# Collaborative palletizer with lift column

**Who needs it**
- Public medical stores and relief depots, which buy by tender. Staff there stack cartons by hand beside a packing line.
- They need a robot arm on a lift column that works among people. Their own fitters maintain it.

**Work**
- 20 kg payload at the tool flange, gripper included.
- Cartons from 400 × 300 to 600 × 400 mm, 150 to 400 mm high, up to 12 kg.
- Two pallet places, one on each side. Pallets up to 1,200 × 1,200 mm and 144 mm high; stacks to 2,200 mm, pallet included.
- Cartons arrive on a conveyor 700 mm high, at the end away from the operator.
- Five cartons a minute with the depot's scanners or light curtains connected; without them, no more than 250 mm/s at the tool.
- Depots change tasks: other light tools must work at any angle. Tool face to ISO 9409-1-50-4-M6.

**Place**
- The machine parts the pallets by no more than 800 mm and is no longer than 2,100 mm.
- No more than 500 kg. A hand pallet truck moves it: 540 mm over the forks, 85 mm high when lowered.
- Floors are up to 10 mm out of level. Indoors, 5 to 35 °C, cardboard dust.
- Supply: single phase, 230 V, 16 A, 3.5 kW at most; air at 0.6 MPa, up to 250 l/min.

**Safety**
- ISO 10218; stop functions to PL d.
- Loss of power or air drops neither column, arm nor carton.
- A trapped person can be freed without mains power.

**Making**
- 200 stations a year.
- The maker is a packaging-machine builder with sheet-metal, welding, machining, painting and electrical shops. Foundries, moulders, extruders, forges, rubber and plastics converters, board makers and catalogue suppliers are within reach.

---

## The farthest carton sets the arm
I put the pallets against a stem 710 mm wide, with the column on its middle line. The centre of the farthest 400 × 300 carton then lies 1,405 mm out and 442 mm along, 1,473 mm from the column. The arm's joints sit side by side, which carries the tool 189 mm off the base axis, so the arm must reach 1,461 mm forward.

The cup lips hang 424 mm below the wrist. With 50 mm of clearance over a 2,200 mm stack, the wrist has to reach 2,674 mm. For a 150 mm carton on an empty pallet it goes down to 718 mm.

An upper arm of 980 mm and a forearm of 810 mm reach 1,790 mm. On a fixed pedestal at the best height, both extremes need 1,758 mm, only 32 mm short of straight. The upper arm would also hang 24° below level. A lift of 550 mm moves the shoulder between 1,308 and 1,858 mm. The longest stretch is then 1,673 mm, and the shoulder stays within 90° of upright. The lift only moves between layers, so 100 mm/s is enough.

## Six axes from three joint sizes
Stacking alone needs four axes, and a linkage arm that keeps its tool level would do it. It couldn't hold another tool at any angle, so I take six axes, as two joints each of three sizes.

Each joint has a hollow strain wave reducer, a frameless 48 V motor, a spring-applied brake and two encoders. The motors give, at an efficiency of 0.75:

- Large: 6.9 × 160 × 0.75 = 828 N m, for a reducer rated 819.
- Medium: 2.4 × 160 × 0.75 = 288 N m, for 281.
- Small: 0.85 × 100 × 0.75 = 64 N m, for 63.

Stretched level, 20 kg at 1.79 m asks 351 N m of the shoulder. The arm's own weight adds about 370, estimated, which makes 720. At the farthest carton this falls to about 630. The elbow holds about 270 N m with 20 kg hung on a 6 kg gripper and the tool down. At 3,200 rpm the large and medium joints turn at 120°/s.

## Housings and links
A large housing milled from solid would start as a block of about 237 × 178 × 200 mm, or 23 kg. At 400 a year of each size, I sand cast them in A356 with a core for barrel and branch, and machine the seats, the seam and the holes. The covers have no side branch and suit a gravity die, with 1° of draft and 4 mm walls.

A bolted flange between links would need a rim outside the barrel. Instead each link slips into or over its neighbour, and radial countersunk screws hold it: sixteen M6 in a large socket, eight M5 or M4 in the others. One dowel in a notch clocks the link, and a rubber band covers the heads.

The upper arm is an aluminium tube, Ø110 × 4. Its section modulus is 34,000 mm³, so 825 N m gives 24 MPa. The forearm is Ø90 × 4. Turned adapters are bonded in with a 0.3 mm glue line and pinned by four screws at each end.

## A column that sinks into the cabinet
The column is 180 × 180 × 10 square tube. Its section modulus of about 340,000 mm³ makes stress trivial (about 2 MPa). The width gives room for the ball screw and the arm's cables inside. Four size 30 blocks guide it on two facing rails, 156 mm apart in height. A moment of 825 N m puts 825 / 0.156 / 2 = 2.6 kN on each.

About 165 kg moves, or 1.6 kN. A 25 × 10 ball screw turns this into 2.6 N m. A motor directly under the screw is simplest, but a servo with brake and encoder is 168 mm long and there are only 128 mm under the deck. So the motor stands beside the column and drives through a 2:1 toothed belt: 2.4 × 2 × 2π / 0.01 × 0.9 = 2.7 kN before belt losses, rated 2.5.

A belt can break, so a second brake of 5 N m sits on the screw itself. Holding takes 2.3 N m after the screw's friction.

## Base and cabinet
A plain rectangular base would push the pallets outward or lie under them. A T-shaped one puts a narrow stem between them and a 1,320 mm crossbar behind. It is welded from laser-cut S235: 8 mm deck and walls, 6 mm ribs, 4 mm tunnel roofs.

Two fork tunnels cross the stem under the column. They run from 100 to 336 mm each side of its axis, and the truck's forks lie within 270. Screws at four slotted lugs raise the base by up to 15 mm.

The cabinet is 2 mm sheet, folded and welded, with a sloping console and one door. A filter fan with an outlet filter, a door seal and a felt wiper round the column keep dust out. The console lies where the base axis ends its 360° range.

## Gripper
Clamping jaws need gaps between cartons, so I lift by the top face. Two extruded vacuum chambers carry 24 bellows cups each, whose lips cover 301 × 299 mm. At 30 kPa and an effective 490 mm² a cup, they hold 48 × 490 × 0.03 = 700 N. Twenty kilograms at 1.5 g need 294 N. Each chamber contains its own ejector, so no vacuum line has to come up the arm.

## Stopping, holding, freeing
A two-channel safety relay opens the contactors, the lift drive's safe torque off and two enable lines to every joint. Either line takes the torque off and lets the brakes fall in without the processors.

Non-return flaps shut if air fails, but cardboard leaks, so they only delay the carton's fall. A spring-closed catch must hold it from below; its room between neighbours, and its weight within the 2 kg that carton and gripper leave, must be worked out. The supply valve is open without current, so a power cut doesn't release the carton. A battery-fed pendant frees one axis at a time while a button is held, and is dead while the drives are live.

## Cables and hoses
An energy chain behind the column bends three 10 mm lines at 75 mm. Two power cores and a bus cable pass through the hollow joints. The smallest bore, in a small joint's cable bush, is 11 mm, and an 8 mm air tube doesn't fit in it beside the 3.2 mm bus cable. Air and gripper signals therefore run outside in a conduit, clamped on the upper arm and the stem and sliding in two guides on the forearm.

## Assembly and service
The lift is built aside, lowered onto the base, and the cabinet goes over it. Joints follow from the base outward, with cables threaded as they go and covers fitted when all are plugged. A joint's encoder carrier is piloted on the motor casing, so the brake behind it can be changed. The belt is laid on and checked through two hatches while the screw's brake holds the column. Hands then lie under 165 kg on one brake, so a steel prop carries the column first. It is a 30 × 30 × 3 square tube, screwed to the deck behind the door until it is needed. With both brakes on, it is slipped over a lower buffer; the column is then let down until its wall rests in the slot on top, 215 mm above the lift plate. There 1.6 kN on 57 mm² makes 28 MPa.

An adjustable steel prop, 1.1 to 1.8 m long, is to come in the box; it isn't in the model yet. It carries the arm before a joint's brake is changed: the upper arm lies on it level, half a metre out and with the conduit on top, and forearm and tool hang plumb. Even stretched, the arm with its 6 kg gripper would load it with only (370 + 105) / 0.5 = 950 N.

## Check against the brief
- **Payload 20 kg, gripper included:** met with the tool pointing down; the shoulder holds 720 of 819 N m at full stretch. With 20 kg besides the gripper it would be 825, over rated and under the 1,050 peak, and over the 800 N m of tilt that the base's bearing takes in motion. At 720 little is left to speed up or brake, so the arm must move gently at full stretch; how gently has to be worked out from the 80 N m that the bearing has left.
- **Pallets and 2,200 mm stacks:** met for reach; paths round a full stack to be tested.
- **Cartons:** the cups hold 12 kg; whether the catch keeps to its 2 kg and fits between neighbours is open. A 300 mm side leaves only 0.5 mm each side of the lips, so how true such a carton must lie is to be tested.
- **Conveyor:** met; the pick lies about 1.1 m from the column.
- **Five a minute:** to be tested. At 250 mm/s, 2.7 m takes 11 s each way, so unguarded work stays below three.
- **Other tools at any angle:** met for light ones, within the wrist's 63 N m: 5 kg centred 300 mm beyond the tool face asks 5 × 9.81 × 0.442 = 22 N m. A 12 kg carton, 300 mm high and held out level, asks 68 N m of a wrist rated 63, before the gripper's own weight. The tool face is to the standard.
- **Pallets parted by 800 mm:** met, 710. **Length 2,100 mm:** met, 1,828 over the lugs.
- **Mass 500 kg:** not shown. The estimate is 415 kg, but a tally of the groups comes nearer 460, without catch and hard stops. Every piece must be added up, and the machine weighed.
- **Pallet truck:** met only with the base jacked up. The tunnels are 80 mm high, 95 when raised.
- **Floor:** met, 15 mm.
- **Supply:** 210 l/min of air, met. The shoulder at full load draws 819 × 2.09 / 0.75 = 2.3 kW; the two supplies and the lift drive are rated 3,000 + 240 + 750 = 3,990 W together, so the controller must limit what they draw at once, and the 3.5 kW total is to be measured.
- **Temperature and dust:** to be tested. **PL d:** not shown; each stop function has to be worked out to ISO 13849-1. **ISO 10218:** not met until the carton has its catch and the first two weak spots below are cured, then to be tested.
- **Loss of air:** not met, the carton can still fall. **Loss of power; freeing a person:** provided for, to be tested.

Two weak spots must go. The arm joints have no hard stops, only software limits. An overrun of the base sweeps the console, so base, shoulder and elbow need them, the base's set inside its 360° so that the arm halts short of the console. Their seats on foot and housings, and the energy that they must take from the arm at full speed, have to be worked out. There is no torque sensing, so full speed depends on the depot's guards. Without them nothing limits how hard the arm presses on a person, so two channels must watch the torque of every joint and the lift and stop them, with contact forces measured. How they measure the torque, and at what limits they stop, has to be worked out. Two others stay open. The conduit allows 270° of tool roll each way; a full turn draws on the elbow's loop, so the axis must be cut from 360° to 270° each way, or the conduit lengthened. The reducers' life ratings at 2,000 rpm (523, 178 and 52 N m) lie below the average torques by which I rate the joints, so long duty at full stretch will shorten their life. Even the farthest carton's 630 N m is above the shoulder's 523. The life over a pallet's cycle has to be worked out and the buyers asked what they need; if it falls short, larger reducers must go in.

The model that follows has no catch, hard stops or force limit yet. All three hold up its release, since people can be hurt without them.

design.py (build123d, millimetres) builds the pieces and their assembly, and ends with product, the parts list, where each made piece names the folder of its shop programs. Its other words: bodies: what moves as one, the first standing still; joins: how the copies of a body hold; joints: a tree, each at 0 in the pose drawn; stops: copies that meet at the end of a range; couples: gears, screws, belts and cables; cables: drawn only; order: each copy with the way it comes from, and how far; show: about six seconds of the product at work; yearly: how many are made in a year; spec: the ratings, loads, sizes and flows of such a product; drives: what moves each axis; tools: tool points with their payload. Part 1 of 6:

FILE: design.py
"""Collaborative palletizer: a six-axis arm with a suction gripper on a lift column, in a control cabinet on a T-shaped base."""
import functools
import math

from build123d import *


# ---------------------------------------------------------------- standards and fits
PITCH = {2.5: 0.45, 3: 0.5, 4: 0.7, 5: 0.8, 6: 1, 8: 1.25, 10: 1.5, 12: 1.75}
CLEAR = {2.5: 2.9, 3: 3.4, 4: 4.5, 5: 5.5, 6: 6.6, 8: 9, 10: 11, 12: 13.5}
CAP_HEAD = {2.5: 4.5, 3: 5.5, 4: 7, 5: 8.5, 6: 10, 8: 13, 10: 16, 12: 18}  # ISO 4762
BUTTON_HEAD = {3: (5.7, 1.65), 4: (7.6, 2.2), 5: (9.5, 2.75), 6: (10.5, 3.3), 10: (17.5, 5.5)}  # ISO 7380
NUT_H = {4: 3.2, 6: 5.2}  # ISO 4032
COUNTERBORE = {2.5: 5, 3: 6, 4: 7.5, 5: 9.5, 6: 11}
BOARD_HOLE = {3: 3.2, 4: 4.3}
SUNK_HEAD = 2.24  # ISO 10642, diameters
G18, G18_PITCH, G14, G14_PITCH = 9.73, 0.907, 13.16, 1.337  # ISO 228 pipe threads
PANEL_HOLE, PANEL_THREAD = 22.5, 22  # IEC 60947-5-1 panel devices
GLAND_PITCH = 1.5  # EN 60423 threads of cable glands
PILOT, BOND, PRESS = 0.04, 0.08, 0.02  # off the diameter for a pilot and a bonded seat; on it for a press fit
JOURNAL_FIT, SLIP = 0.01, 0.02  # on a bearing's journal, within k5; the play of a sliding seat, within H7
SOCKET_PLAY, LEAD_IN = 0.12, 0.5  # a socket's countersunk screws hold its spigot in the middle
# A dowel beside a pilot is a diamond pin: its lands and its width toward the pilot, in diameters. It clocks, and lets the distance to the pilot stray by 0.08 each way
DIAMOND_LAND, DIAMOND_WIDTH = 1 / 6, 0.8
# Its thinner shank is pressed in up to the head, which ends just short of the floor of a blind hole, so that it can't work out either way
DIAMOND_SHANK, DIAMOND_LEAD, DIAMOND_ROOM = {4: 3, 5: 4, 6: 4}, 0.7, 0.4
EDGE_BREAK = 0.3  # brushed onto the cut edges of panels that hands meet and that are too large for the tumbler
BEND = 3.2  # a cable's bend radius, in diameters
UP = (Align.CENTER, Align.CENTER, Align.MIN)
DOWN = (Align.CENTER, Align.CENTER, Align.MAX)

# ---------------------------------------------------------------- base
BASE_L, BASE_H, PLATE, RIB, ROOF = 1660, 136, 8, 6, 4
STEM_W, BAR_W, BAR_L = 710, 1320, 270
BAR_X = BASE_L - BAR_L
WALL_H = BASE_H - PLATE
COLUMN_X = 832
FORK_W, FORK_H, FORK_OFF = 236, 80, 218
FORK_X = [COLUMN_X - FORK_OFF, COLUMN_X + FORK_OFF]
RIB_X = [x + s * (FORK_W + RIB) / 2 for x in FORK_X for s in (-1, 1)]  # the ribs are the sides of the fork tunnels
RIB_NOTCH_W, RIB_NOTCH_H = 150, 30  # the way for the belt
DUCT, DUCT_WALL, DUCT_R, DUCT_PLAY = (40, 30), 2, 4, 0.4  # a tube takes the sensor cables from the crossbar to the cabinet, past the belt
DUCT_X0, DUCT_X1, DUCT_Y, DUCT_Z = 570, BAR_X + PLATE + 10, 120, 104
DUCT_SLOT, DUCT_SLOT_Z = (24, 10), -5
HATCH, HATCH_HOLE, HATCH_Y, HATCH_Z = (196, 104), (160, 76), (-460, DUCT_Y, 460), 64  # in the crossbar's rear wall, behind the sensors and the duct
HATCH_SCREWS = [(y, z) for y in (-89, 89) for z in (-30, 30)]
LUG_W, LUG_H, LUG_L, LUG_R, LUG_ANCHOR = 70, 92, 84, 10, 14
LUG_BOLTS = [(y, z) for y in (-17, 17) for z in (44, 66)]
LUG_SLOT_Z, LUG_SLOT_L, LUG_M = 62, 48, 8  # the levelling screws raise the base by up to 15, and its fork tunnels with it
LUG_Y = (STEM_W / 2 - 48, BAR_W / 2 - 48)  # at the console end and at the crossbar
JACK_W, JACK_D, JACK_H, JACK_Z, JACK_OUT = 44, 18, 16, 94, 7
PALLET_EYES = [(s * y, z) for s in (-1, 1) for y, z in ((458, 36), (612, 107))]
PALLET_BUTTON = (BAR_L - 32, 100)
EYE_D, EYE_L, EYE_SUNK = 18, 44, 2  # the sensors lie back in the wall, so that a pallet lands on steel
BUTTON_PLATE, BUTTON_PLATE_HOLE, LABEL_T = (90, 100), (16, 22), 1
DECK_WINDOW = (768, 312, 104)  # middle, length and width of the opening for the lift's belt
DECK_GLAND = (DUCT_X0 - 30, DUCT_Y, 30)  # x, y and diameter of the sensor cables' hole
TANK_AT, TANK_D, TANK_L, TANK_FOOT = (310, -20, BASE_H + 50), 90, 370, 3  # air reservoir in the cabinet
TANK_SCREWS = [(x, y) for x in (-110, 110) for y in (-53, 53)]

# ---------------------------------------------------------------- cabinet
SHEET, SHEET_R, RELIEF = 2, 2, 1.5
CAB_W, CAB_FRONT, CAB_SEAM, CAB_REAR = 380, 13, 936, 1020
CAB_TOP, CAB_DECK, CAB_KNEE, SLOPE = 1232, 995, 962, 49
CAB_STEP, STEP_Z, STEP_END = 425, 1073, 510
CAB_CHAMFER, CAB_FOOT, SEAM_GAP = 20, 20, 1
SLOPE_L = (CAB_TOP - CAB_KNEE) / math.sin(math.radians(SLOPE))
SLOPE_X = CAB_FRONT + SLOPE_L * math.cos(math.radians(SLOPE))
FRONT_W = CAB_W - 2 * CAB_CHAMFER - 1.8  # between the inner corners of the chamfers
CAB_SCREW_Y = CAB_W / 2 + 11
CAB_SCREW_X, REAR_SCREW_X = (52, 478, 904), 956
VENT, VENT_CUT = 148, 125
SIDE_VENT, FRONT_VENT_Z, ISOLATOR_Z = (250, 972), 252, 680
LAMP_X, LAMP_Y = 335, 142
CABLE_HOLE_X, CABLE_HOLE_D, CABLE_WAYS, SLIDE_BUSH_D, GROMMET_T = 618, 56, (-12, 12), 18, 3  # for the height sensor's two leads
AIR_INLET, MAINS_INLET = (-158, 560), (170, 230)  # y and z in the rear cover
PORT_Y, PORTS = 146, {"Stop socket": 330, "Guard socket": 390, "Conveyor socket": 450, "Network socket": 510, "Release socket": 640}  # in the rear cover
PENDANT_AT, PENDANT, PENDANT_MAGNET = (40, 820), (68, 140, 42), (43, 6)  # it releases the brakes, and clings to the rear cover
COLUMN_GAP = 3
DOOR = [(60, 205), (590, 205), (590, 950), (492, 950), (385, 1048), (385, 1190), (279, 1190), (60, 938)]
DOOR_GAP, DOOR_LAP = 3, 15
DOOR_SEAL_W, DOOR_SEAL, DOOR_SEAL_SET = 8, 4, 3  # the hollow seal: its width, and its height free and as the locks bend it down
HINGE_X, HINGE_Z, HINGE_LEAF, HINGE_SCREWS = DOOR[1][0] + DOOR_GAP / 2, (330, 830), 6, (22, 15)
LOCK_X, LOCK_Z, LOCK_DEPTH = 110, (297, 775), 18.1
STIFFENER_X, STIFFENER_Z, STIFFENER_L, STIFFENER_W, STIFFENER_H = (200, 470), 575, 660, 40, 16
PANEL_W, PANEL_L, PANEL_T, PANEL_R, PANEL_UP = 296, 334, 8, 18, 183
PANEL_CUT, PANEL_TAPPED = (276, 300), 5.1
PANEL_GASKET, PANEL_GASKET_SET = 2.5, 2  # as cut, and as the screws squeeze it
PANEL_SCREWS = [(x, y) for x in (-110, 110) for y in (-159, 159)]
SCREEN_W, SCREEN_L, SCREEN_Y = 256, 216, 26
SCREEN_SCREWS = [(x, SCREEN_Y + y) for x in (-100, 100) for y in (-116, 116)]
BUTTON_Y, STOP_X, BUTTON_X, SELECTOR_X = -126, -108, (-48, -2, 44), 102
BACK_X0, BACK_X1, BACK_LOW, BACK_TOP, BACK_Y, BACK_T, BACK_LIP = 60, 580, 150, 885, -168, 4, 25  # backplate
BACK_POSTS = [(x, z) for x in (90, 550) for z in (235, 865)]
LID_POSTS = [(947, y) for y in (-110, 110)]  # they hold the rear cover's top to the lift's frame
# Devices on the backplate: x, z, width, height, depth
DEVICES = {"Robot controller": (210, 775, 230, 150, 90), "Input and output box": (450, 775, 160, 110, 60),
           "Arm supply": (230, 580, 270, 170, 70), "Braking resistor": (420, 580, 50, 170, 40), "Lift servo drive": (510, 580, 60, 170, 150),
           "Circuit breaker": (110, 400, 36, 84, 70), "Contactor": (180, 400, 45, 84, 88), "Safety relay": (315, 400, 45, 100, 114),
           "Control supply": (390, 400, 50, 124, 110), "Terminal block": (495, 400, 110, 50, 46),
           "Filter regulator": (510, 245, 50, 140, 60), "Solenoid valve": (390, 245, 110, 36, 34),
           "Arm terminals": (347, 775, 36, 90, 60), "Arm contactor": (243, 245, 45, 84, 88), "Earth bar": (160, 316, 110, 20, 16), "Cable clamp": (558, 775, 28, 40, 50),
           "Release battery": (152, 228, 108, 90, 71), "Release converter": (465, 260, 32, 125, 90)}
CONTACTOR_PITCH, DEVICE_EAR, CLAMP_WAYS = 62, 7, (36, 14)
STUD_FLANGE, LUG_T, LUG_END, LUG_BARREL = 1.5, 1, 19, 5.5  # earth studs and their ring terminals

# ---------------------------------------------------------------- lift
COLUMN, COLUMN_WALL, COLUMN_R, COLUMN_TOP, CAP_T = 180, 10, 15, 1298, 15
STROKE, RAISED = 550, 200  # at the bottom, the height sensor's leads still bend at 7 diameters over the deck
LIFT_X0, LIFT_X1, LIFT_W, LIFT_T = 600, 976, 364, 16
LIFT_Z = BASE_H + LIFT_T
BUFFER_D, BUFFER_H = 20, 15
COLUMN_Z = LIFT_Z + BUFFER_H + RAISED
COLUMN_L = COLUMN_TOP - CAP_T - COLUMN_Z
SEAT = 0.5  # depth of the ground seats of blocks and rails
RAIL_L, RAIL_W, RAIL_H, RAIL_PITCH, RAIL_N, GUIDE_H = 820, 28, 26, 80, 10, 42  # size 30 profile rail, tapped from below
BLOCK_L, BLOCK_STEEL, BLOCK_W, BLOCK_BODY, BLOCK_FLANGE, BLOCK_HOLES = 97.4, 70, 90, 56, 16, (72, 52)
BLOCK_Y = COLUMN / 2 - SEAT
RAIL_Y = BLOCK_Y + GUIDE_H
SUPPORT_W, SUPPORT_T, SUPPORT_R, SUPPORT_L, RAIL_SEAT_W = 220, 6, 6, 820, 40
SUPPORT_D = LIFT_W / 2 - RAIL_Y + SEAT
FRAME_Z, FRAME_T = LIFT_Z + SUPPORT_L, 10
FRAME_NOTCH = BLOCK_BODY + 4  # the rails run on into the top frame, and the blocks' end caps follow them while the buffers give
RAIL_Z = FRAME_Z + FRAME_T - 1 - RAIL_L / 2
WIPER_W, WIPER_T, WIPER_GRIP = 13, 12, 0.3
BLOCK_Z = (COLUMN_Z + 49, FRAME_Z - BUFFER_H - BLOCK_STEEL / 2 - STROKE + RAISED)
# The ball nut is piloted in the column and the support unit in the lift plate, so the screw centres the lowered column. The supports float 1 each way,
# and are tightened where the blocks then put them: first from under the lift plate, and with the column raised from above the top frame
TAB_T, TAB_HOLES, TAB_Y, TAB_FLOAT, TAB_POCKET = 15, (-70, 0, 70), 162, 1, (20, 6.5)
SUPPORT_RIBS = [RAIL_Z + k * RAIL_PITCH for k in (-3, -1, 1, 3)]
TIE_T, TIE_L, TIE_Y, TIE_M, TIE_SCREWS = 5, 720, 166, 6, (-320, -107, 107, 320)
TIE_HOLES = [(s * TIE_Y, y) for s in (-1, 1) for y in TIE_SCREWS]
LIFT_SCREWS = [(COLUMN_X + x, s * y) for x, ys in ((-212, (80, 162)), (-132, (80, 162)), (134, (140, 162))) for y in ys for s in (-1, 1)]
LOW_BUFFERS, HIGH_BUFFERS = [(x, y) for x in (-60, 60) for y in (-85, 85)], [(x, y) for x in (-40, 40) for y in (-103, 103)]
# For work on the belt a prop is slipped over a lower buffer, and its slot takes the column's wall; until then it lies on the deck behind the door
PROP_W, PROP_WALL, PROP_SLOT, PROP_AT, PROP_HOLES = 30, 3, (12, 10), (85, 130), (50, 175)
PROP_L = BUFFER_H + RAISED + PROP_SLOT[1]
PROP_SCREWS = [(PROP_AT[0] + x, PROP_AT[1]) for x in PROP_HOLES]
# An energy chain hangs behind the column, between a carrier on it and a folded trough that also ties the two supports together
CHAIN_X, CHAIN_W, CHAIN_H, CHAIN_R, CHAIN_CABLE = 964, 52, 25, 75, 10  # it bends its three cables at 7.5 diameters
CHAIN_END_L, CHAIN_END_WALL, CHAIN_END_SCREWS = 60, 4, (15, 45)
TROUGH_T, TROUGH_W, TROUGH_D = 4, 244, 56
CHAIN_FIXED_Y, CHAIN_FIXED_Z = (CHAIN_H - TROUGH_W) / 2, 550
CHAIN_Y, CHAIN_Z, CHAIN_BEND_Z = CHAIN_FIXED_Y + 2 * CHAIN_R, COLUMN_Z + 108, 260 + RAISED / 2  # the moving end, and the middle of the bend
CHAIN_CARRIER_W, CHAIN_CARRIER_D, CHAIN_CARRIER_H, CHAIN_CARRIER_Y = 86, 60, 70, CHAIN_Y - CHAIN_H / 2 - TROUGH_T
CHAIN_CARRIER_SCREWS = [(CHAIN_CARRIER_Y + 31, CHAIN_Z + z) for z in CHAIN_END_SCREWS]
WAY_D, WAY_WALL, WAY_Y, WAY_Z, COLUMN_WAY_Z = 25, 1.2, 162, 938, CHAIN_Z + CHAIN_END_L + 42  # bushed cable ways through the supports' legs and into the column
# The end switches sit in the trough's side, behind the rear cover; each sees the carrier's outer leg from a little before the buffer until the column rests on it
SWITCH_D, SWITCH_EARLY, SWITCH_GAP, SWITCH_TAIL = 12, 5, 3, 20
SWITCH_NOSE = TROUGH_W / 2 + TROUGH_T - CHAIN_CARRIER_Y - CHAIN_CARRIER_W - SWITCH_GAP
SWITCH_Z = (CHAIN_Z - RAISED + SWITCH_EARLY, CHAIN_Z + CHAIN_CARRIER_H + STROKE - RAISED - SWITCH_EARLY)
UNIT_W, UNIT_FLANGE, UNIT_SPIGOT, UNIT_PCD, UNIT_L, UNIT_SUNK = 68, 22, 57, 70, 52, 10  # FK20 fixed-end support unit
UNIT_SPACER_D, UNIT_SPACER_H = 84, 24  # the spigot passes it and enters the lift plate's bore by 6
UNIT_Z = LIFT_Z + UNIT_SPACER_H
UNIT_LOW = UNIT_Z + UNIT_FLANGE - UNIT_L
SCREW_JOURNAL, SCREW_THREAD, SCREW_END, SCREW_END_L = 20, 12, 17, 30
# A brake on the screw itself holds the column whatever becomes of the belt: 165 kg ask 2.3 of its 5 N m
SCREW_BRAKE_D, SCREW_BRAKE_H, SCREW_BRAKE_PCD, BRAKE_HUB_D, BRAKE_HUB_L = 84, 17, 76, 30, 24
BRAKE_PLATE, BRAKE_PLATE_T, BRAKE_PLATE_HOLE, BRAKE_POST_PCD, BRAKE_POST_L = 104, 6, 40, 124, 50
SCREW_BRAKE_Z = LIFT_Z + BRAKE_POST_L + BRAKE_PLATE_T
SCREW_D, SCREW_LEAD, SCREW_L, SCREW_Z = 25, 10, 670, UNIT_LOW + UNIT_L + BRAKE_HUB_L
NUT_D, NUT_L, NUT_FLANGE_D, NUT_FLANGE_T, NUT_PCD, NUT_ANGLES = 40, 85, 62, 12, 51, (0, 45, 135, 180, 225, 315)
NUT_PLATE_UP, NUT_PLATE_T, NUT_SEAT_D, WELD_GAP = 90, 16, 68, 1.5
NUT_PLATE_NIB, NUT_PLATE_NIBS = 16, 90  # width and pitch of the nibs, which are dressed to the tube's bore; the weld fills the gap beside them
NUT_PLATE_VENT, NUT_PLATE_VENTS = 9, [(x, y) for x in (-58, 58) for y in (-58, 58)]  # they drain the column before it is coated
PULLEY_KEY, BRAKE_KEY, MOTOR_KEY = (5, 20, 3), (6, 18, 3.5), (6, 20, 3.5)  # DIN 6885 A: width, length and depth in the shaft
MOTOR_TEETH, SCREW_TEETH, BELT_PITCH, BELT_W, BELT_CENTRES, PULLEY_Z = 24, 48, 5, 15, 171.44, 112  # the centres of a 525 belt
MOTOR_X = COLUMN_X - BELT_CENTRES
SERVO_PILOT, SERVO_PCD, SERVO_SHAFT = 70, 90, 19  # 80 mm servo flange
# The motor's plate slides 10 toward the screw, of which the belt needs 7.5 to pass a flange, and a screw in its lug draws it up to 3 past its place
MOTOR_PLATE, MOTOR_PLATE_T, MOTOR_PLATE_OFF, HAND_HOLE, BELT_SLACK, BELT_SET, PULLEY_HUB = (96, 140), 6, -5, (88, 84), 10, 3, (32, 12)
TENSION_LUG, TENSION_X, TENSION_SCREW_L = (10, 30, 14), -88, 35
# Through a hatch on each side of the screw the belt is laid on, seen to track, and plucked for its tension
BELT_HATCH, BELT_HATCH_HOLE, BELT_HATCH_X, BELT_HATCH_SCREWS = (66, 120), (56, 84), (-84, 84), [(0, -51), (0, 51)]
MOTOR_SLOTS = [(x, y) for x in (-30, 30) for y in (-56, 56)]

# ---------------------------------------------------------------- joints, in three sizes
# A joint's axis is z, from its output face to its cover; the branch points along +x and the bulge along -x.
GAP, WEAR_T, SEAM_TILT, COVER_WALL, COVER_DRAFT, FACET = 1, 0.8, 10, 4, 1, 5
CAST_POCKET_PLAY = 1  # round the cover screws' heads: the distance between cast pockets strays by 0.8
GASKET, GASKET_SET = 1, 0.8  # rubber sheet as cut, and as the screws squeeze it
SINK, BAND_GRIP = 0.4, 0.4  # the radial screws' heads lie this far under the seal band's seat, and the stretched band presses this far into it
INPUT_N, CASING_N, GROOVES = 6, 4, 5
# One dowel in each spigot clocks the next link: it slides into a notch in the socket's rim, which leaves it free along the axis. The countersunk screws carry the torque
# and the link's bending moment. All lie under the seal band
NOTCH_PLAY, NOTCH_PAST = 0.04, 1
CARRIER_T, HEAD_W, HEAD_H, BRAKE_FLANGE, WEB_T, BOARD_T, BOARD_POST = 8.5, 10, 7, 3, 11, 1.6, 10
RING_H, RING_SCREW_Z, RING_SCREW = 8, 6, (3, 4)
HEAD_SCREWS, LOW_STUD, HIGH_STUD = (-7, 7), 10, 14
BUSH_WALL, BUSH_BARB, MOUTH_T, HEAD_WELL, SIGNAL_HOLE = 0.6, 0.4, 1.5, (8, 2.5), 7
POST_ANGLES, MOTOR_HEAD_ANGLE, BRAKE_LEAD_ANGLE, JOINT_LEAD_ANGLE = (55, 125, 235, 305), 270, 90, 333
# The heat of the power stage goes through gap pad, spreader, carrier and sleeve to the motor casing, and with the stator's to two lands in the housing; paste fills the gaps
SLEEVE_WALL, SLEEVE_LAP, PASTE_GAP, SPREADER_T, SPREADER_SCREW, GAP_PAD = 2.5, 8, 0.1, 8, (3, 12), 2.5
TRUNK_CORE, WRIST_CORE, BUS_CABLE, SIGNAL_LEAD, BRAKE_LEAD = 4, 2.4, 3.2, 2, 1.2  # the cores have 4 and 1.5 mm2
POWER_LANE, BUS_LANE = 1.5, -2.5  # y in the output tube
BUS_PLUG_H, SIGNAL_PLUG_H = 7.3, 6  # JST GH and SH, upright and mated
TIE_HOLE = 2.5


class Sizes:
    def __init__(self, **sizes):
        vars(self).update(sizes)


# Plugs that lie on the board: pitch and height, how far the plug with its sleeves reaches from the socket's mouth, and the side of the plus pin
XT60, XT30 = Sizes(pitch=7.2, height=8.4, reach=12, plus=-1), Sizes(pitch=5, height=5.2, reach=9, plus=1)


def joint_size(**sizes):
    """The sizes of one joint, with the heights that follow from them."""
    j = Sizes(**sizes)
    j.branch_r = j.r - 1.5
    j.band_r = j.branch_r - 1.5
    j.mouth = j.branch - GAP
    j.out_z = j.seat - j.out_h
    j.out_dowel = j.dowel, j.web, j.dowel
    j.casing_z = j.seat + j.body_h - 3
    j.input_z = j.seat + j.body_h + j.input_h
    j.stack_z = j.input_z + 2
    j.web_z = j.stack_z + j.stack + j.winding + 3.5
    j.brake_z = j.web_z + WEB_T
    j.carrier_z = j.brake_z + BRAKE_FLANGE + j.post
    j.land_z = j.casing_z + j.casing_flange
    j.ring_z = j.carrier_z - 1.5 - RING_H
    j.ring_bore = j.bearing[0] - 1
    j.carrier_top = j.carrier_z + CARRIER_T
    j.board_z = j.carrier_top + BOARD_POST
    j.tube_z = j.out_z - j.web + MOUTH_T
    j.tube_l = j.carrier_top + RING_H - j.tube_z
    j.mouth_d = j.tube[0] - 2 * j.tube[1] - 2 * BUSH_BARB
    j.head_r = (j.ring_d + HEAD_W) / 2 + 0.5
    j.brake_lead_r = j.brake_d / 2 - 3.5
    j.spreader_x = -(j.ring_d + j.spreader[0]) / 2 - 1.5
    j.down_r = j.r - j.wall - 4.5
    j.boss_r = j.r - j.wall - j.cover_m / 2 - 1
    j.cover_angles = (-52, 52, -140, 140)
    j.cover_screws = [(j.boss_r * math.cos(math.radians(a)) - j.bulge * (abs(a) > 90), j.boss_r * math.sin(math.radians(a))) for a in j.cover_angles]
    return j


# The reducers are of the high-torque series, and their flanges are made to the barrels, narrower than the stock units'.
# "rated" is the reducer's largest average torque, which its motor gives continuously at an efficiency of 0.75; the life figures at 2000 rpm are 523, 178 and 52 N m.
# The base's crossed roller takes 800 N m of tilt in motion and 4600 at rest
LARGE = joint_size(
    name="Large", r=89, bulge=25, step=28, height=100, branch=124, top=226, seam=184, edge=10, blend=8, wall=6, cover_m=4, cover_screw=20,
    seat=24, ring=45, land=60, skirt_d=170, socket_d=158, socket=22, band=20, radial=(6, 20), radial_n=16, pin=(8, 20), dish_d=116, web=9,
    frame=45, ratio=160, rated=819, peak=1050, rpm=3200, flange_t=16, flange_pcd=160, flange_n=20, flange_screw=(5, 25), body_d=150, body_h=43,
    out_d=126, out_h=30, out_pcd=100, out_n=12, out_screw=(8, 20), dowel=6, input_d=64, input_h=8, input_pcd=55, input_screw=(4, 30), hollow=46,
    stator_d=115, stack=42, winding=6.5, gap_d=87, rotor_bore=72, slots=24, poles=28, torque=6.9, casing_d=123, casing_flange=18, casing_pcd=131, casing_screw=(4, 25), notch=26,
    bearing=(40, 52, 7), shaft_bore=32, tube=(30, 2), tail_bearing=(30, 42, 7), brake_d=94, brake_h=22, brake_nm=8,
    post_m=4, post_r=52, post=32, ring_d=52, spreader=(28, 72), board_r=70, board_hole=28,
    tube_plug=(XT60, TRUNK_CORE), branch_plug=(XT60, TRUNK_CORE), motor_plug=(Sizes(pitch=7.2, height=8.4, reach=12), 4), bus_y=15,
    grams=dict(reducer=(5600, 1950, 750), motor=(1280, 110, 580), brake=(720, 130), bearing=(13, 15, 3), tail=(10, 12, 3), ring=45))
MEDIUM = joint_size(
    name="Medium", r=73, bulge=20, step=24, height=85, branch=92, top=200, seam=165, edge=9, blend=6, wall=5, cover_m=4, cover_screw=20,
    seat=20, ring=39, land=44, skirt_d=139, socket_d=128, socket=18, band=17, radial=(5, 16), radial_n=8, pin=(6, 16), dish_d=94, web=8,
    frame=32, ratio=160, rated=281, peak=459, rpm=3200, flange_t=11, flange_pcd=127, flange_n=12, flange_screw=(5, 20), body_d=115, body_h=32,
    out_d=97, out_h=25, out_pcd=72, out_n=12, out_screw=(6, 16), dowel=5, input_d=44, input_h=7, input_pcd=38, input_screw=(3, 25), hollow=30,
    stator_d=85, stack=23, winding=5.5, gap_d=63, rotor_bore=51, slots=18, poles=20, torque=2.4, casing_d=92, casing_flange=13, casing_pcd=103, casing_screw=(4, 20), notch=18,
    bearing=(30, 42, 7), shaft_bore=23, tube=(20, 1.5), tail_bearing=(20, 32, 7), brake_d=66, brake_h=19, brake_nm=4,
    post_m=3, post_r=37.5, post=30, ring_d=42, spreader=(20, 44), board_r=56, board_hole=20,
    tube_plug=(XT30, WRIST_CORE), branch_plug=(XT60, TRUNK_CORE), motor_plug=(Sizes(pitch=4.6, height=6.5, reach=10), 2.8), bus_y=15,
    grams=dict(reducer=(2400, 830, 300), motor=(410, 48, 190), brake=(330, 60), bearing=(10, 12, 3), tail=(7, 9, 2), ring=30))
SMALL = joint_size(
    name="Small", r=50, bulge=16, step=15, height=76, branch=66, top=159, seam=135, edge=7, blend=5, wall=4.5, cover_m=3, cover_screw=16,
    seat=15, ring=30, land=30, skirt_d=94, socket_d=84, socket=15, band=14, radial=(4, 12), radial_n=8, pin=(5, 12), dish_d=59, web=6,
    frame=20, ratio=100, rated=63, peak=107, rpm=3900, flange_t=8, flange_pcd=85, flange_n=12, flange_screw=(3, 16), body_d=76, body_h=25,
    out_d=62, out_h=19, out_pcd=46, out_n=8, out_screw=(4, 12), dowel=4, input_d=30, input_h=6, input_pcd=26, input_screw=(2.5, 20), hollow=19,
    stator_d=60, stack=18, winding=4.5, gap_d=43, rotor_bore=33, slots=18, poles=20, torque=0.85, casing_d=64, casing_flange=11, casing_pcd=69.5, casing_screw=(2.5, 16), notch=16,
    bearing=(20, 32, 7), shaft_bore=16, tube=(15, 1), tail_bearing=(15, 24, 5), brake_d=45, brake_h=15, brake_nm=1.2,
    post_m=3, post_r=26, post=25, ring_d=28, spreader=(13, 28), board_r=36, board_hole=14,
    tube_plug=(XT30, WRIST_CORE), branch_plug=(XT30, WRIST_CORE), motor_plug=(Sizes(pitch=3.5, height=5.2, reach=9), 2), bus_y=12.5,
    grams=dict(reducer=(790, 240, 95), motor=(170, 17, 75), brake=(120, 22), bearing=(7, 9, 2), tail=(2.5, 3.5, 1), ring=14))
JOINT_SIZES = (LARGE, MEDIUM, SMALL)
CONTROL_CABLE, EARTH_WIRE, MAINS_CABLE, HEIGHT_LEAD, AIR_TUBE = 4, 4, 9, 8, 8

# ---------------------------------------------------------------- arm
SHOULDER_Z, UPPER_ARM, FOREARM = 1508, 980, 810
FOOT_T, FOOT_PAD_W, FOOT_PAD_H, FOOT_BORE, FOOT_BOLT = 30, 84, 54, 140, 72
FOOT_DOWELS = [(-45, -75), (75, 45)]
# The first dowel locates the foot in a reamed hole. The second only clocks it, in a slot that lets their distance stray each way
FOOT_DOWEL_D, FOOT_DOWEL_DEPTH, FOOT_SLOT_FLOAT = 8, 12, 1
RATING_PLATE = (76, 44)
FOOT_H = SHOULDER_Z - LARGE.height - GAP - COLUMN_TOP
CONDUIT_PORT_Z = 36
# The chain's cables rise inside the column, hang from two glands and a union in its cap, and are plugged to the arm's inside the foot
CAP_THREAD, CAP_GLANDS, CAP_UNION, UNION_H, CAP_EARTH = 20, [(42, -32), (50, 0)], (0, 44), 10, (34, 46)
POWER_PLUG, SIGNAL_PLUG = Sizes(at=(-32, 0), w=35, l=81, screws=[(-9.5, -15), (9.5, -15)]), Sizes(at=(9, -12), w=30, l=40, screws=[(-11, -8), (11, -8)])
FOOT_PLUG_H, FOOT_PLUG_THREAD = 16, 6
BRACKET_H, BRACKET_D, BRACKET_WALL, BRACKET_Y0, BRACKET_Y1, BRACKET_Z = 55, 25, 3, -95, 320, 1333
BRACKET_SCREWS, BRACKET_SCREW_Z = (-52, 52), 1315  # their heads pass the near wall and clamp the far one
BRACKET_GLANDS, BRACKET_EYE, EYE_SCREW = (152, 186), (272, 34, 28), 25
CONDUIT_THREAD, BRACKET_GLAND_THREAD, BRACKET_WINDOW = 25, 16, (136, 36)
BRACKET_COVER_Y, BRACKET_COVER_L, BRACKET_WINDOW_Y = 236, 168, 240
BRACKET_COVER_SCREWS = [(y, z) for y in (160, 314) for z in (-21, 21)]
UPPER_TUBE, FORE_TUBE, TUBE_WALL = 110, 90, 4
GLUE_LINE = 0.3  # it takes up the drawn tube's tolerance; a jig holds the adapters in line while it sets
# Adapter at each tube's end: the joint size, the tube, the length of collar and of cone, and where the cross screws and the band clamp sit
SHOULDER_END = Sizes(j=LARGE, tube=UPPER_TUBE, collar=3, cone=9, pin=74)
ELBOW_END = Sizes(j=MEDIUM, tube=UPPER_TUBE, collar=7, cone=22, pin=74)
ROOT_END = Sizes(j=MEDIUM, tube=FORE_TUBE, collar=23, cone=14, pin=68)
WRIST_END = Sizes(j=SMALL, tube=FORE_TUBE, collar=8, cone=8, pin=54)
PIN_N, PIN_M, SPIGOT_WALL, SPIGOT_PAST = 4, 4, 6, 8  # cross screws under the band clamps
TOOL_L, TOOL_D, TOOL_COLLAR, TOOL_FLOOR, TOOL_STEP = 65, 63, 26, 16, 1.5
TOOL_PCD, TOOL_RECESS, TOOL_PIN = 50, 31.5, 6  # ISO 9409-1-50-4-M6
CONDUIT, CONDUIT_OFF, STEM_OFF, CLAMP_W = 21, 42, 26, 22
CONDUIT_END_D, CONDUIT_END_COLLAR = 26, 8

# ---------------------------------------------------------------- gripper
STEM_D, STEM_L, STEM_FLANGE, STEM_PCD, STEM_PILOT = 38, 168, 8, 26, 12
STEM_BORES = ((8, 30), (25, 148))  # diameter and depth, from below and from the flange
STEM_CLAMPS = (30, 76)
TOOL_DOWEL, STEM_DOWEL = (TOOL_PIN, 8, 7), (4, 6, 6)  # diameter, and length of shank and head, of the pins that clock the stem and the gripper
CROSS_W, CROSS_L, CROSS_T, CROSS_SCREW_Y = 310, 120, 10, 42
BAR_PITCH, MANIFOLD_W, MANIFOLD_H, MANIFOLD_L = 190, 120, 50, 312
MANIFOLD_WALL, CUP_RIB, PORT_RIB, LAND_W, LAND_TOP, LAND_LOW, SIDE_GROOVE = 2.5, (14, 5.5), (22, 7), 10, 15, 10, (4, 1.2)
END_T, END_THREAD, END_SCREWS, END_PLUGS = 6, 7, [(x, z) for x in (-55, 55) for z in (-20, 20)], (-26, 12, 34)
CUP_D, CUP_H, CUP_ROWS, CUP_COLUMNS, CUP_PITCH = 33, 54, 8, 3, (39, 38)
CUPS = [((i - (CUP_COLUMNS - 1) / 2) * CUP_PITCH[0], (k - (CUP_ROWS - 1) / 2) * CUP_PITCH[1]) for i in range(CUP_COLUMNS) for k in range(CUP_ROWS)]
EJECTOR_Y, VACUUM_SWITCH_Y = -132, 100
# A three-stage ejector lies inside each manifold: its air comes in from above through a nipple, and it blows out through the far end cover
EJECTOR_D, EJECTOR_L, EJECTOR_FLANGE, EJECTOR_SCREWS, EJECTOR_STAGES, NIPPLE_D, NIPPLE_H = 28, 305, (60, 36, 5), [(-22, 0), (22, 0)], (160, 200, 240), 8, 22
VENT_VALVE_Y, VENT_VALVE_D, VENT_VALVE_H = 0, 22, 28  # in the cross plate's window


# ================================================================ sketches and features that many pieces share
def polar(r, degrees):
    return r * math.cos(math.radians(degrees)), r * math.sin(math.radians(degrees))


def circle_of(pcd, count, start=0):
    return [polar(pcd / 2, start + k * 360 / count) for k in range(count)]


def broken(points):
    """An outline whose corners with a third number are chamfered by so much."""
    out = []
    for k, p in enumerate(points):
        here = Vector(p[:2])
        ends = (points[k - 1], points[(k + 1) % len(points)]) if len(p) > 2 else ()
        out += [tuple(here + (Vector(q[:2]) - here).normalized() * p[2])[:2] for q in ends] or [p]
    return out


def half_section(points):
    """The (r, z) outline of a round piece, to be revolved about z."""
    return Plane.XZ * Face(Wire.make_polygon(broken(points)))


def inset(points, by, closed=True):
    """A counter-clockwise outline moved inward, or an open line moved to its left."""
    ways = [(Vector(q) - Vector(p)).normalized() for p, q in zip(points, [*points[1:], points[0]])]
    ways = [ways[-1], *ways] if closed else [ways[0], *ways[:-1], ways[-2]]
    out = []
    for p, a, b in zip(points, ways, ways[1:]):
        left_a, left_b = Vector(-a.Y, a.X), Vector(-b.Y, b.X)
        out.append(tuple(Vector(p) + (left_a + left_b) * (by / (1 + left_a.dot(left_b))))[:2])
    return out


def folded_strip(points, t, r):
    """The section of a folded strip: one face runs through the points, and the metal lies to its right."""
    other = inset(points, -t, closed=False)
    with BuildSketch() as strip:
        Polygon(*other, *points[::-1], align=None)
        for k in range(1, len(points) - 1):
            right = (Vector(points[k]) - Vector(points[k - 1])).cross(Vector(points[k + 1]) - Vector(points[k])).Z < 0
            for corner, outside in ((points[k], right), (other[k], not right)):
                fillet(strip.vertices().sort_by_distance((*corner, 0))[0], r + t * outside)
    return strip.sketch


def flange(start, end, out, up, angle, leg, t=SHEET, r=SHEET_R, mitre=(0, 0)):
    """A bend and its leg on a sheet's edge. The edge lies on the bend's outer face; out leaves the sheet, up points through it."""
    start, end, out, up = Vector(start), Vector(end), Vector(out), Vector(up)
    along, a = (end - start).normalized(), math.radians(angle)
    edge = Face(Wire.make_polygon([start, end, end + up * t, start + up * t]))
    bend = Solid.revolve(edge, angle, Axis(start + up * (r + t), out.cross(up)))
    root, way = out * (r + t) * math.sin(a) + up * (r + t) * (1 - math.cos(a)), out * math.cos(a) + up * math.sin(a)
    face = Face(Wire.make_polygon([start + root, end + root, end + root + way * leg + along * mitre[1], start + root + way * leg - along * mitre[0]]))
    return bend.fuse(Solid.extrude(face, (up * math.cos(a) - out * math.sin(a)) * t))


def cut_edges(panel):
    """The square edges that the laser leaves on a panel."""
    # The short ones, at the ends of the feet and in the reliefs, are drawn unbroken
    normals = {}
    for face in panel.faces():
        for edge in face.edges().filter_by(GeomType.LINE):
            normals.setdefault(edge, []).append(face.normal_at(edge @ 0.5))
    return [edge for edge, sides in normals.items() if edge.length > CAB_FOOT and sides[0].get_angle(sides[-1]) > 60]


@functools.cache
def blind_thread(m, depth):
    """A tapped hole below z = 0, with its run-out and the drill's point."""
    core, bottom = m - PITCH[m], depth + 2.5 * PITCH[m]
    return Solid.revolve(half_section([(0, 0), (m / 2, 0), (m / 2, -depth), (core / 2, -depth), (core / 2, -bottom), (0, -bottom - 0.18 * core)]), 360, Axis.Z)


def blind_hole(d, depth):
    return Solid.revolve(half_section([(0, 0), (d / 2, 0), (d / 2, -depth), (0, -depth - 0.3 * d)]), 360, Axis.Z)


@functools.cache
def sunk_hole(m, depth, sink=0.0):
    """A clearance hole below z = 0 for a countersunk head that lies sink below the surface."""
    head, hole = SUNK_HEAD * m / 2 + sink, CLEAR[m] / 2
    return Solid.revolve(half_section([(0, 0), (head, 0), (hole, hole - head), (hole, -depth), (0, -depth)]), 360, Axis.Z)


def place(origin, z=(0, 0, 1), x=None):
    return Plane(origin, x_dir=x, z_dir=z).location


def copies(piece, places):
    return [at * piece for at in places]


def around(r, z, angles):
    """Places round the z axis that look outward."""
    return [Rot(0, 0, angle) * place((r, 0, z), (1, 0, 0), (0, 0, 1)) for angle in angles]


def radial(r, z, count):
    """Evenly spaced, half a step off the x axis."""
    return around(r, z, [(k + 0.5) * 360 / count for k in range(count)])


FLIP = Rot(180, 0, 0)


# ================================================================ standard parts
@functools.cache
def make_cap_screw(m, length):
    with BuildPart() as screw:
        revolve(half_section([(0, -length), (m / 2, -length, m / 10), (m / 2, 0), (CAP_HEAD[m] / 2, 0), (CAP_HEAD[m] / 2, m, m / 10), (0, m)]), Axis.Z)
        with BuildSketch(Plane.XY.offset(m)):
            RegularPolygon(0.4 * m, 6, major_radius=False)
        extrude(amount=-0.55 * m, mode=Mode.SUBTRACT)
    return screw.part


@functools.cache
def make_sunk_screw(m, length):
    head = SUNK_HEAD * m / 2
    with BuildPart() as screw:
        revolve(half_section([(0, -length), (m / 2, -length, m / 10), (m / 2, m / 2 - head), (head, 0), (0, 0)]), Axis.Z)
        with BuildSketch():
            RegularPolygon(0.32 * m, 6, major_radius=False)
        extrude(amount=-0.44 * m, mode=Mode.SUBTRACT)
    return screw.part


@functools.cache
def make_button_screw(m, length):
    d, h = BUTTON_HEAD[m]
    with BuildPart() as screw:
        revolve(half_section([(0, -length), (m / 2, -length, m / 10), (m / 2, 0), (d / 2, 0), (d / 2, 0.15 * h), (0.43 * d, 0.55 * h), (0.23 * d, h), (0, h)]), Axis.Z)
        with BuildSketch(Plane.XY.offset(h)):
            RegularPolygon(0.31 * m, 6, major_radius=False)
        extrude(amount=-0.55 * h, mode=Mode.SUBTRACT)
    return screw.part


def make_lug_bolt():
    with BuildPart() as bolt:  # ISO 4017 M8 x 16
        revolve(half_section([(0, -16), (LUG_M / 2, -16, 0.6), (LUG_M / 2, 0), (0, 0)]), Axis.Z)
        with BuildSketch():
            RegularPolygon(CAP_HEAD[LUG_M] / 2, 6, major_radius=False)
        extrude(amount=5.3)
    return bolt.part


@functools.cache
def make_set_screw(m, length):
    with BuildPart() as screw:
        revolve(half_section([(0, -length), (m / 2, -length, m / 10), (m / 2, 0), (0, 0)]), Axis.Z)
        with BuildSketch():
            RegularPolygon(m / 4, 6, major_radius=False)
        extrude(amount=-0.45 * m, mode=Mode.SUBTRACT)
    return screw.part


@functools.cache
def make_nut(m):
    """ISO 4032."""
    h = NUT_H[m]
    with BuildPart() as nut:
        with BuildSketch():
            RegularPolygon(CAP_HEAD[m] / 2, 6, major_radius=False)
            Circle(m / 2, mode=Mode.SUBTRACT)
        extrude(amount=h)
        revolve(half_section([(0, 0), (CAP_HEAD[m] / 2, 0), (0.6 * CAP_HEAD[m], 0.1 * m), (0.6 * CAP_HEAD[m], h - 0.1 * m), (CAP_HEAD[m] / 2, h), (0, h)]), Axis.Z, mode=Mode.INTERSECT)
    return nut.part


def make_hinge_nut():
    with BuildPart() as nut:  # ISO 10511 M4
        add(make_nut(4))
        revolve(half_section([(2, 3.2), (3.3, 3.2), (3.3, 5, 0.5), (2, 5)]), Axis.Z)
    return nut.part


def make_cable_bush(d, grip, wall=BUSH_WALL):
    """A rubber bush that lines a hole of this diameter below z = 0; its barb springs out behind the hole."""
    r = d / 2
    with BuildPart() as bush:
        revolve(half_section([(r - wall, -grip - 2), (r - 0.2, -grip - 2), (r + BUSH_BARB, -grip - 0.4), (r + BUSH_BARB, -grip), (r, -grip), (r, 0), (r + 1, 0), (r + 1, 0.8), (r - wall, 0.8, 0.4)]), Axis.Z)
    return bush.part


def make_dowel(d, length):
    with BuildPart() as pin:
        revolve(half_section([(0, 0), (d / 2, 0, d / 10), (d / 2, length, d / 10), (0, length)]), Axis.Z)
    return pin.part


def make_diamond_pin(d, shank, head):
    """Its round shank is pressed in below z = 0; its head is relieved along x, and bears along y only."""
    with BuildPart() as pin:
        revolve(half_section([(0, 0), ((d - SLIP) / 2, 0), ((d - SLIP) / 2, head, DIAMOND_LEAD), (0, head)]), Axis.Z)
        with BuildSketch():
            half = [(DIAMOND_LAND * d / 2, -d / 2), (DIAMOND_WIDTH * d / 2, 0), (DIAMOND_LAND * d / 2, d / 2)]
            Polygon(*half, *[(-x, -y) for x, y in half], align=None)
        extrude(amount=head, mode=Mode.INTERSECT)
        revolve(half_section([(0, -shank), (DIAMOND_SHANK[d] / 2, -shank, d / 10), (DIAMOND_SHANK[d] / 2, 0), (0, 0)]), Axis.Z)
    return pin.part


def make_pull_dowel(d, length):
    """Its outer end lies on z = 0, with the thread by which it is drawn."""
    with BuildPart() as pin:
        revolve(half_section([(0, -length), (d / 2, -length, d / 10), (d / 2, 0, d / 20), (0.3 * d, 0), (0.3 * d, -d), (0, -d)]), Axis.Z)
    return pin.part


def make_label(size, hole=None):
    """A blank self-adhesive plate; hole is a place and a diameter."""
    with BuildPart() as label:
        with BuildSketch():
            RectangleRounded(*size, 3)
            if hole:
                with Locations(hole[0]):
                    Circle(hole[1] / 2, mode=Mode.SUBTRACT)
        extrude(amount=LABEL_T)
    return label.part


@functools.cache
def make_ring(bore, d, height):
    with BuildPart() as ring:
        Cylinder(d / 2, height, align=UP)
        Hole(bore / 2)
    return ring.part


def bearing_ring(bore, d, width, inside, outside):
    """A ring of a thin section bearing with the balls' groove; inside and outside are shares of the section."""
    section = (d - bore) / 2
    with BuildPart() as ring:
        with BuildSketch(Plane.XZ):
            with Locations((bore / 2 + inside * section, 0)):
                Rectangle((outside - inside) * section, width, align=Align.MIN)
            with Locations(((bore + d) / 4, width / 2)):
                Circle(0.26 * section, mode=Mode.SUBTRACT)
        revolve(axis=Axis.Z)
    return ring.part


def make_inner_ring(bore, d, width):
    return bearing_ring(bore, d, width, 0, 0.35)


def make_outer_ring(bore, d, width):
    return bearing_ring(bore, d, width, 0.65, 1)


def make_bearing_balls(bore, d, width):
    pitch_r, ball = (bore + d) / 4, (d - bore) / 4
    with BuildPart() as balls:
        with BuildSketch(Plane.XZ):
            with Locations((pitch_r, width / 2 + 0.2 * ball)):
                Rectangle(0.35 * ball, 0.8 * ball)  # cage
        revolve(axis=Axis.Z)
        with Locations((0, 0, width / 2)):
            with PolarLocations(pitch_r, round(pitch_r * 3 / ball)):
                Sphere(ball / 2)
    return balls.part


@functools.cache
def make_standoff(m, length, stud):
    with BuildPart() as post:
        with BuildSketch():
            RegularPolygon(CAP_HEAD[m] / 2, 6, major_radius=False, rotation=30)
        extrude(amount=length)
        Cylinder(m / 2, stud, align=DOWN)
        with Locations((0, 0, length)):
            Cylinder(m / 2, 8, align=DOWN, mode=Mode.SUBTRACT)
    return post.part


def make_weld_post(length):
    with BuildPart() as post:
        Cylinder(6, length, align=UP)
        with Locations((0, 0, length)):
            Hole(6 / 2, 10)
    return post.part


def make_earth_stud():
    with BuildPart() as stud:
        revolve(half_section([(0, 0), (6, 0), (6, STUD_FLANGE), (3, STUD_FLANGE), (3, 10, 0.6), (0, 10)]), Axis.Z)
    return stud.part


def make_earth_lug():
    with BuildPart() as lug:
        Cylinder(5.5, LUG_T, align=UP)
        Box(12, 4, LUG_T, align=(Align.MIN, Align.CENTER, Align.MIN))
        with Locations(place((LUG_END, 0, LUG_BARREL / 2), (1, 0, 0))):
            Cylinder(LUG_BARREL / 2, 10, align=DOWN)
        Hole(6.4 / 2)
    return lug.part


def make_ring_nut():
    with BuildPart() as nut:
        with BuildSketch():
            RegularPolygon(13.5, 8, major_radius=False)
            Circle(PANEL_THREAD / 2, mode=Mode.SUBTRACT)
        extrude(amount=-5)
    return nut.part


# ================================================================ base: 4 to 8 mm plates, welded upside down on the deck
def deck_threads():
    """Tapped holes in the deck, by thread."""
    cabinet = [(x, s * CAB_SCREW_Y) for x in (*CAB_SCREW_X, REAR_SCREW_X) for s in (-1, 1)]
    return {6: cabinet + [(TANK_AT[0] + x, TANK_AT[1] + y) for x, y in TANK_SCREWS] + PROP_SCREWS, 8: LIFT_SCREWS}


def make_deck(brushed=True):
    with BuildPart() as deck:
        with BuildSketch():
            Rectangle(BASE_L, STEM_W, align=(Align.MIN, Align.CENTER))
            with Locations((BAR_X, 0)):
                Rectangle(BAR_L, BAR_W, align=(Align.MIN, Align.CENTER))
            with Locations((DECK_WINDOW[0], 0)):
                RectangleRounded(*DECK_WINDOW[1:], 20, mode=Mode.SUBTRACT)
            with Locations(DECK_GLAND[:2]):
                Circle(DECK_GLAND[2] / 2, mode=Mode.SUBTRACT)
        extrude(amount=PLATE)
        for m, points in deck_threads().items():
            with Locations(*points):
                Hole(m / 2)
        if brushed:
            chamfer(cut_edges(deck.part), EDGE_BREAK)
    return deck.part


def make_stem_side(brushed=True):
    with BuildPart() as side:
        with BuildSketch():
            Rectangle(BAR_X, WALL_H, align=Align.MIN)
            with Locations(*[(x, 0) for x in FORK_X]):
                Rectangle(FORK_W, 2 * FORK_H, mode=Mode.SUBTRACT)
        extrude(amount=PLATE)
        if brushed:
            chamfer(cut_edges(side.part), EDGE_BREAK)
    return side.part


def lug_holes(lug_y):
    return [(s * lug_y + y, z) for s in (-1, 1) for y, z in LUG_BOLTS]

def cross_plate(width, t, holes=(), d=0, openings=()):
    """Each opening is a place, a size and a corner radius."""
    with BuildPart() as plate:
        with BuildSketch():
            Rectangle(width, WALL_H, align=(Align.CENTER, Align.MIN))
            for at, size, r in openings:
                with Locations(at):
                    RectangleRounded(*size, r, mode=Mode.SUBTRACT)
        extrude(amount=t)
        if holes:
            with Locations(*holes):
                Hole(d / 2)
    return plate.part


DUCT_OPENING = ((DUCT_Y, DUCT_Z), [size + DUCT_PLAY for size in DUCT], DUCT_R)
HATCH_THREADS = [(middle + y, HATCH_Z + z) for middle in HATCH_Y for y, z in HATCH_SCREWS]


def make_stem_end():
    return cross_plate(STEM_W - 2 * PLATE, PLATE, lug_holes(LUG_Y[0]), LUG_M)


def make_front_rib():
    return cross_plate(STEM_W - 2 * PLATE, RIB)


def make_cross_rib():
    return cross_plate(STEM_W - 2 * PLATE, RIB, openings=[DUCT_OPENING])


def make_belt_rib():
    return cross_plate(STEM_W - 2 * PLATE, RIB, openings=[DUCT_OPENING, ((0, WALL_H), (RIB_NOTCH_W, 2 * RIB_NOTCH_H), 4)])


def make_crossbar_front(brushed=True):
    with BuildPart() as wall:
        add(cross_plate(BAR_W - 2 * PLATE, PLATE, PALLET_EYES, EYE_D, [DUCT_OPENING]))
        with Locations(*[Pos(p) * FLIP for p in PALLET_EYES]):
            CounterSinkHole(EYE_D / 2, EYE_D / 2 + LEAD_IN, counter_sink_angle=90)
        if brushed:
            chamfer(cut_edges(wall.part), EDGE_BREAK)
    return wall.part


def make_crossbar_rear():
    with BuildPart() as wall:
        add(cross_plate(BAR_W - 2 * PLATE, PLATE, lug_holes(LUG_Y[1]), LUG_M, [((y, HATCH_Z), HATCH_HOLE, 20) for y in HATCH_Y]))
        with Locations(*HATCH_THREADS):
            Hole(5 / 2)
    return wall.part


def hatch(size, screws):
    with BuildPart() as lid:
        with BuildSketch():
            RectangleRounded(*size, 6)
            with Locations(*screws):
                Circle(CLEAR[5] / 2, mode=Mode.SUBTRACT)
        extrude(amount=SHEET)
    return lid.part


def make_sensor_hatch():
    return hatch(HATCH, HATCH_SCREWS)


def make_cable_duct():
    with BuildPart() as duct:
        with BuildSketch(Plane.YZ):
            RectangleRounded(*DUCT, DUCT_R)
            RectangleRounded(*[size - 2 * DUCT_WALL for size in DUCT], DUCT_R - DUCT_WALL, mode=Mode.SUBTRACT)
        extrude(amount=DUCT_X1 - DUCT_X0)
    return duct.part


def make_duct_bush():
    """It shuts the duct's mouth in the crossbar but for a slot, and keeps the cables off the tube's edge."""
    # Its ribs are drawn as they lie folded in the tube
    with BuildPart() as bush:
        with BuildSketch(Plane.YZ):
            RectangleRounded(*DUCT, DUCT_R)
        extrude(amount=3)
        with BuildSketch(Plane.YZ):
            RectangleRounded(*[size - 2 * DUCT_WALL + 0.06 for size in DUCT], DUCT_R - DUCT_WALL)
        extrude(amount=-12)
        with BuildSketch(Plane.YZ):
            with Locations((0, DUCT_SLOT_Z)):
                RectangleRounded(*DUCT_SLOT, 2)
        extrude(amount=12, both=True, mode=Mode.SUBTRACT)
    return bush.part


def make_crossbar_end():
    with BuildPart() as end:
        Box(BAR_L, WALL_H, PLATE, align=Align.MIN)
        with Locations(PALLET_BUTTON):
            Hole(EYE_D / 2)
    return end.part


def make_tunnel_roof():
    with BuildPart() as roof:
        Box(FORK_W, STEM_W - 2 * PLATE, ROOF, align=UP)
    return roof.part


def make_belt_guard():
    """Closes the bay of the lift's belt from below."""
    with BuildPart() as guard:
        Box(RIB_X[2] - RIB_X[1] - RIB, STEM_W - 2 * PLATE, SHEET, align=UP)
    return guard.part


def make_foot_lug():
    with BuildPart() as lug:
        extrude(Plane.XZ * folded_strip([(LUG_L, 0), (0, 0), (0, LUG_H)], PLATE, LUG_R), LUG_W / 2, both=True)
        fillet(lug.edges().filter_by(Axis.Z).group_by(Axis.X)[-1], 12)
        with BuildSketch(Plane.YZ):
            with Locations(*{(y, LUG_SLOT_Z) for y, _ in LUG_BOLTS}):
                SlotOverall(LUG_SLOT_L, CLEAR[LUG_M], rotation=90)
        extrude(amount=PLATE, mode=Mode.SUBTRACT)
        with Locations((LUG_L - 24, 0)):
            Hole(LUG_ANCHOR / 2)
    return lug.part


def make_jack_block():
    with BuildPart() as block:
        Box(JACK_D, JACK_W, JACK_H, align=(Align.MIN, Align.CENTER, Align.MIN))
        with Locations((JACK_OUT, 0)):
            Hole(8 / 2)
    return block.part


def make_pallet_sensor():
    """A plain threaded barrel; its lock nut bears on the wall's inside."""
    with BuildPart() as eye:
        revolve(half_section([(0, -EYE_SUNK - EYE_L), (EYE_D / 2, -EYE_SUNK - EYE_L, 1), (EYE_D / 2, -EYE_SUNK, 0.5), (7, -EYE_SUNK), (7, -EYE_SUNK - 0.5), (0, -EYE_SUNK - 0.5)]), Axis.Z)
        with BuildSketch(Plane.XY.offset(-PLATE)):
            RegularPolygon(12, 6, major_radius=False)
        extrude(amount=-4)
    return eye.part


def make_air_reservoir():
    """It lies along x on two feet, with a push-in port at each end."""
    foot = BASE_H - TANK_AT[2]
    with BuildPart() as tank:
        Cylinder(TANK_D / 2, TANK_L - 20, rotation=(0, 90, 0))
        fillet(tank.edges().filter_by(GeomType.CIRCLE), 22)
        Cylinder(9, TANK_L, rotation=(0, 90, 0))
        with Locations(*{(x, 0, foot) for x, _ in TANK_SCREWS}):
            Box(24, 2 * TANK_SCREWS[-1][1] + 16, TANK_FOOT, align=UP)
            Box(24, TANK_D / 2, TANK_D / 4, align=UP)
        with Locations(*TANK_SCREWS):
            Hole(CLEAR[6] / 2)
    return tank.part


def make_pallet_button():
    with BuildPart() as button:
        revolve(half_section([(0, -30), (EYE_D / 2, -30, 1), (EYE_D / 2, 0), (11, 0), (11, 2.5, 1), (7.5, 2.5), (7.5, 4, 0.5), (0, 4)]), Axis.Z)
    return button.part


# ================================================================ lift
def lift_plate_threads():
    return circle_of(UNIT_PCD, 4, 45) + BRAKE_POSTS + LOW_BUFFERS + [(MOTOR_X - COLUMN_X + x, y) for x, y in MOTOR_SLOTS]


TAB_SCREWS, TAB_CLEAR = [(x, s * TAB_Y) for x in TAB_HOLES for s in (-1, 1)], 10 + 2 * TAB_FLOAT
BELT_HATCH_THREADS = [(middle + x, y) for middle in BELT_HATCH_X for x, y in BELT_HATCH_SCREWS]
BRAKE_POSTS, BRAKE_SCREWS = circle_of(BRAKE_POST_PCD, 4, 45), circle_of(SCREW_BRAKE_PCD, 3)


def make_lift_plate():
    with BuildPart() as plate:
        with BuildSketch():
            with Locations(((LIFT_X0 + LIFT_X1) / 2 - COLUMN_X, 0)):
                RectangleRounded(LIFT_X1 - LIFT_X0, LIFT_W, 10)
            Circle(UNIT_SPIGOT / 2, mode=Mode.SUBTRACT)
            with Locations(*[(x, 0) for x in BELT_HATCH_X]):
                RectangleRounded(*BELT_HATCH_HOLE, 12, mode=Mode.SUBTRACT)
            with Locations((MOTOR_X + MOTOR_PLATE_OFF - COLUMN_X, 0)):
                RectangleRounded(*HAND_HOLE, 12, mode=Mode.SUBTRACT)
        extrude(amount=LIFT_T)
        with Locations(*[(x - COLUMN_X, y) for x, y in LIFT_SCREWS]):
            Hole(CLEAR[8] / 2)
        with Locations(*lift_plate_threads()):
            Hole(6 / 2)
        with Locations(*BELT_HATCH_THREADS):
            Hole(5 / 2)
        with Locations(*TAB_SCREWS):
            Hole(TAB_CLEAR / 2)
            Cylinder(TAB_POCKET[0] / 2, TAB_POCKET[1], align=UP, mode=Mode.SUBTRACT)
    return plate.part


def make_belt_hatch():
    return hatch(BELT_HATCH, BELT_HATCH_SCREWS)


def unit_spacer_profile():
    bore, r = UNIT_SPIGOT / 2 + 0.5, UNIT_SPACER_D / 2
    return [(bore, 0, LEAD_IN), (r, 0, LEAD_IN), (r, UNIT_SPACER_H, LEAD_IN), (bore, UNIT_SPACER_H, LEAD_IN)]


def make_unit_spacer():
    with BuildPart() as spacer:
        revolve(half_section(unit_spacer_profile()), Axis.Z)
        with Locations(*circle_of(UNIT_PCD, 4, 45)):
            Hole(CLEAR[6] / 2)
    return spacer.part


def make_brake_plate():
    with BuildPart() as plate:
        with BuildSketch():
            RectangleRounded(BRAKE_PLATE, BRAKE_PLATE, 8)
            Circle(BRAKE_PLATE_HOLE / 2, mode=Mode.SUBTRACT)
            with Locations(*BRAKE_POSTS):
                Circle(CLEAR[6] / 2, mode=Mode.SUBTRACT)
        extrude(amount=BRAKE_PLATE_T)
        with Locations(*BRAKE_SCREWS):
            Hole(4 / 2)
    return plate.part


def make_motor_plate():
    with BuildPart() as plate:
        with BuildSketch():
            with Locations((MOTOR_PLATE_OFF, 0)):
                RectangleRounded(*MOTOR_PLATE, 6)
            RectangleRounded(-TENSION_X, TENSION_LUG[1] + 12, 4, align=(Align.MAX, Align.CENTER))  # tongue for the lug
            Circle(SERVO_PILOT / 2 + 0.25, mode=Mode.SUBTRACT)
            with Locations(*[(x + (BELT_SET - BELT_SLACK) / 2, y) for x, y in MOTOR_SLOTS]):
                SlotCenterToCenter(BELT_SLACK + BELT_SET, CLEAR[6], mode=Mode.SUBTRACT)
        extrude(amount=MOTOR_PLATE_T)
        with Locations(*circle_of(SERVO_PCD, 4, 45)):
            Hole(5 / 2)
    return plate.part


def make_tension_lug():
    """It hangs under the motor plate's tongue; its screw bears on the lift plate's edge."""
    with BuildPart() as lug:
        Box(*TENSION_LUG, align=(Align.MIN, Align.CENTER, Align.CENTER))
        with Locations(place((0, 0, 0), (1, 0, 0))):
            Hole(6 / 2)
    return lug.part


RAIL_HOLES = [(k - (RAIL_N - 1) / 2) * RAIL_PITCH for k in range(RAIL_N)]
SUPPORT_MID = LIFT_Z + SUPPORT_L / 2
SUPPORT_WAY = (WAY_Z - SUPPORT_MID, WAY_Y - RAIL_Y + SEAT)
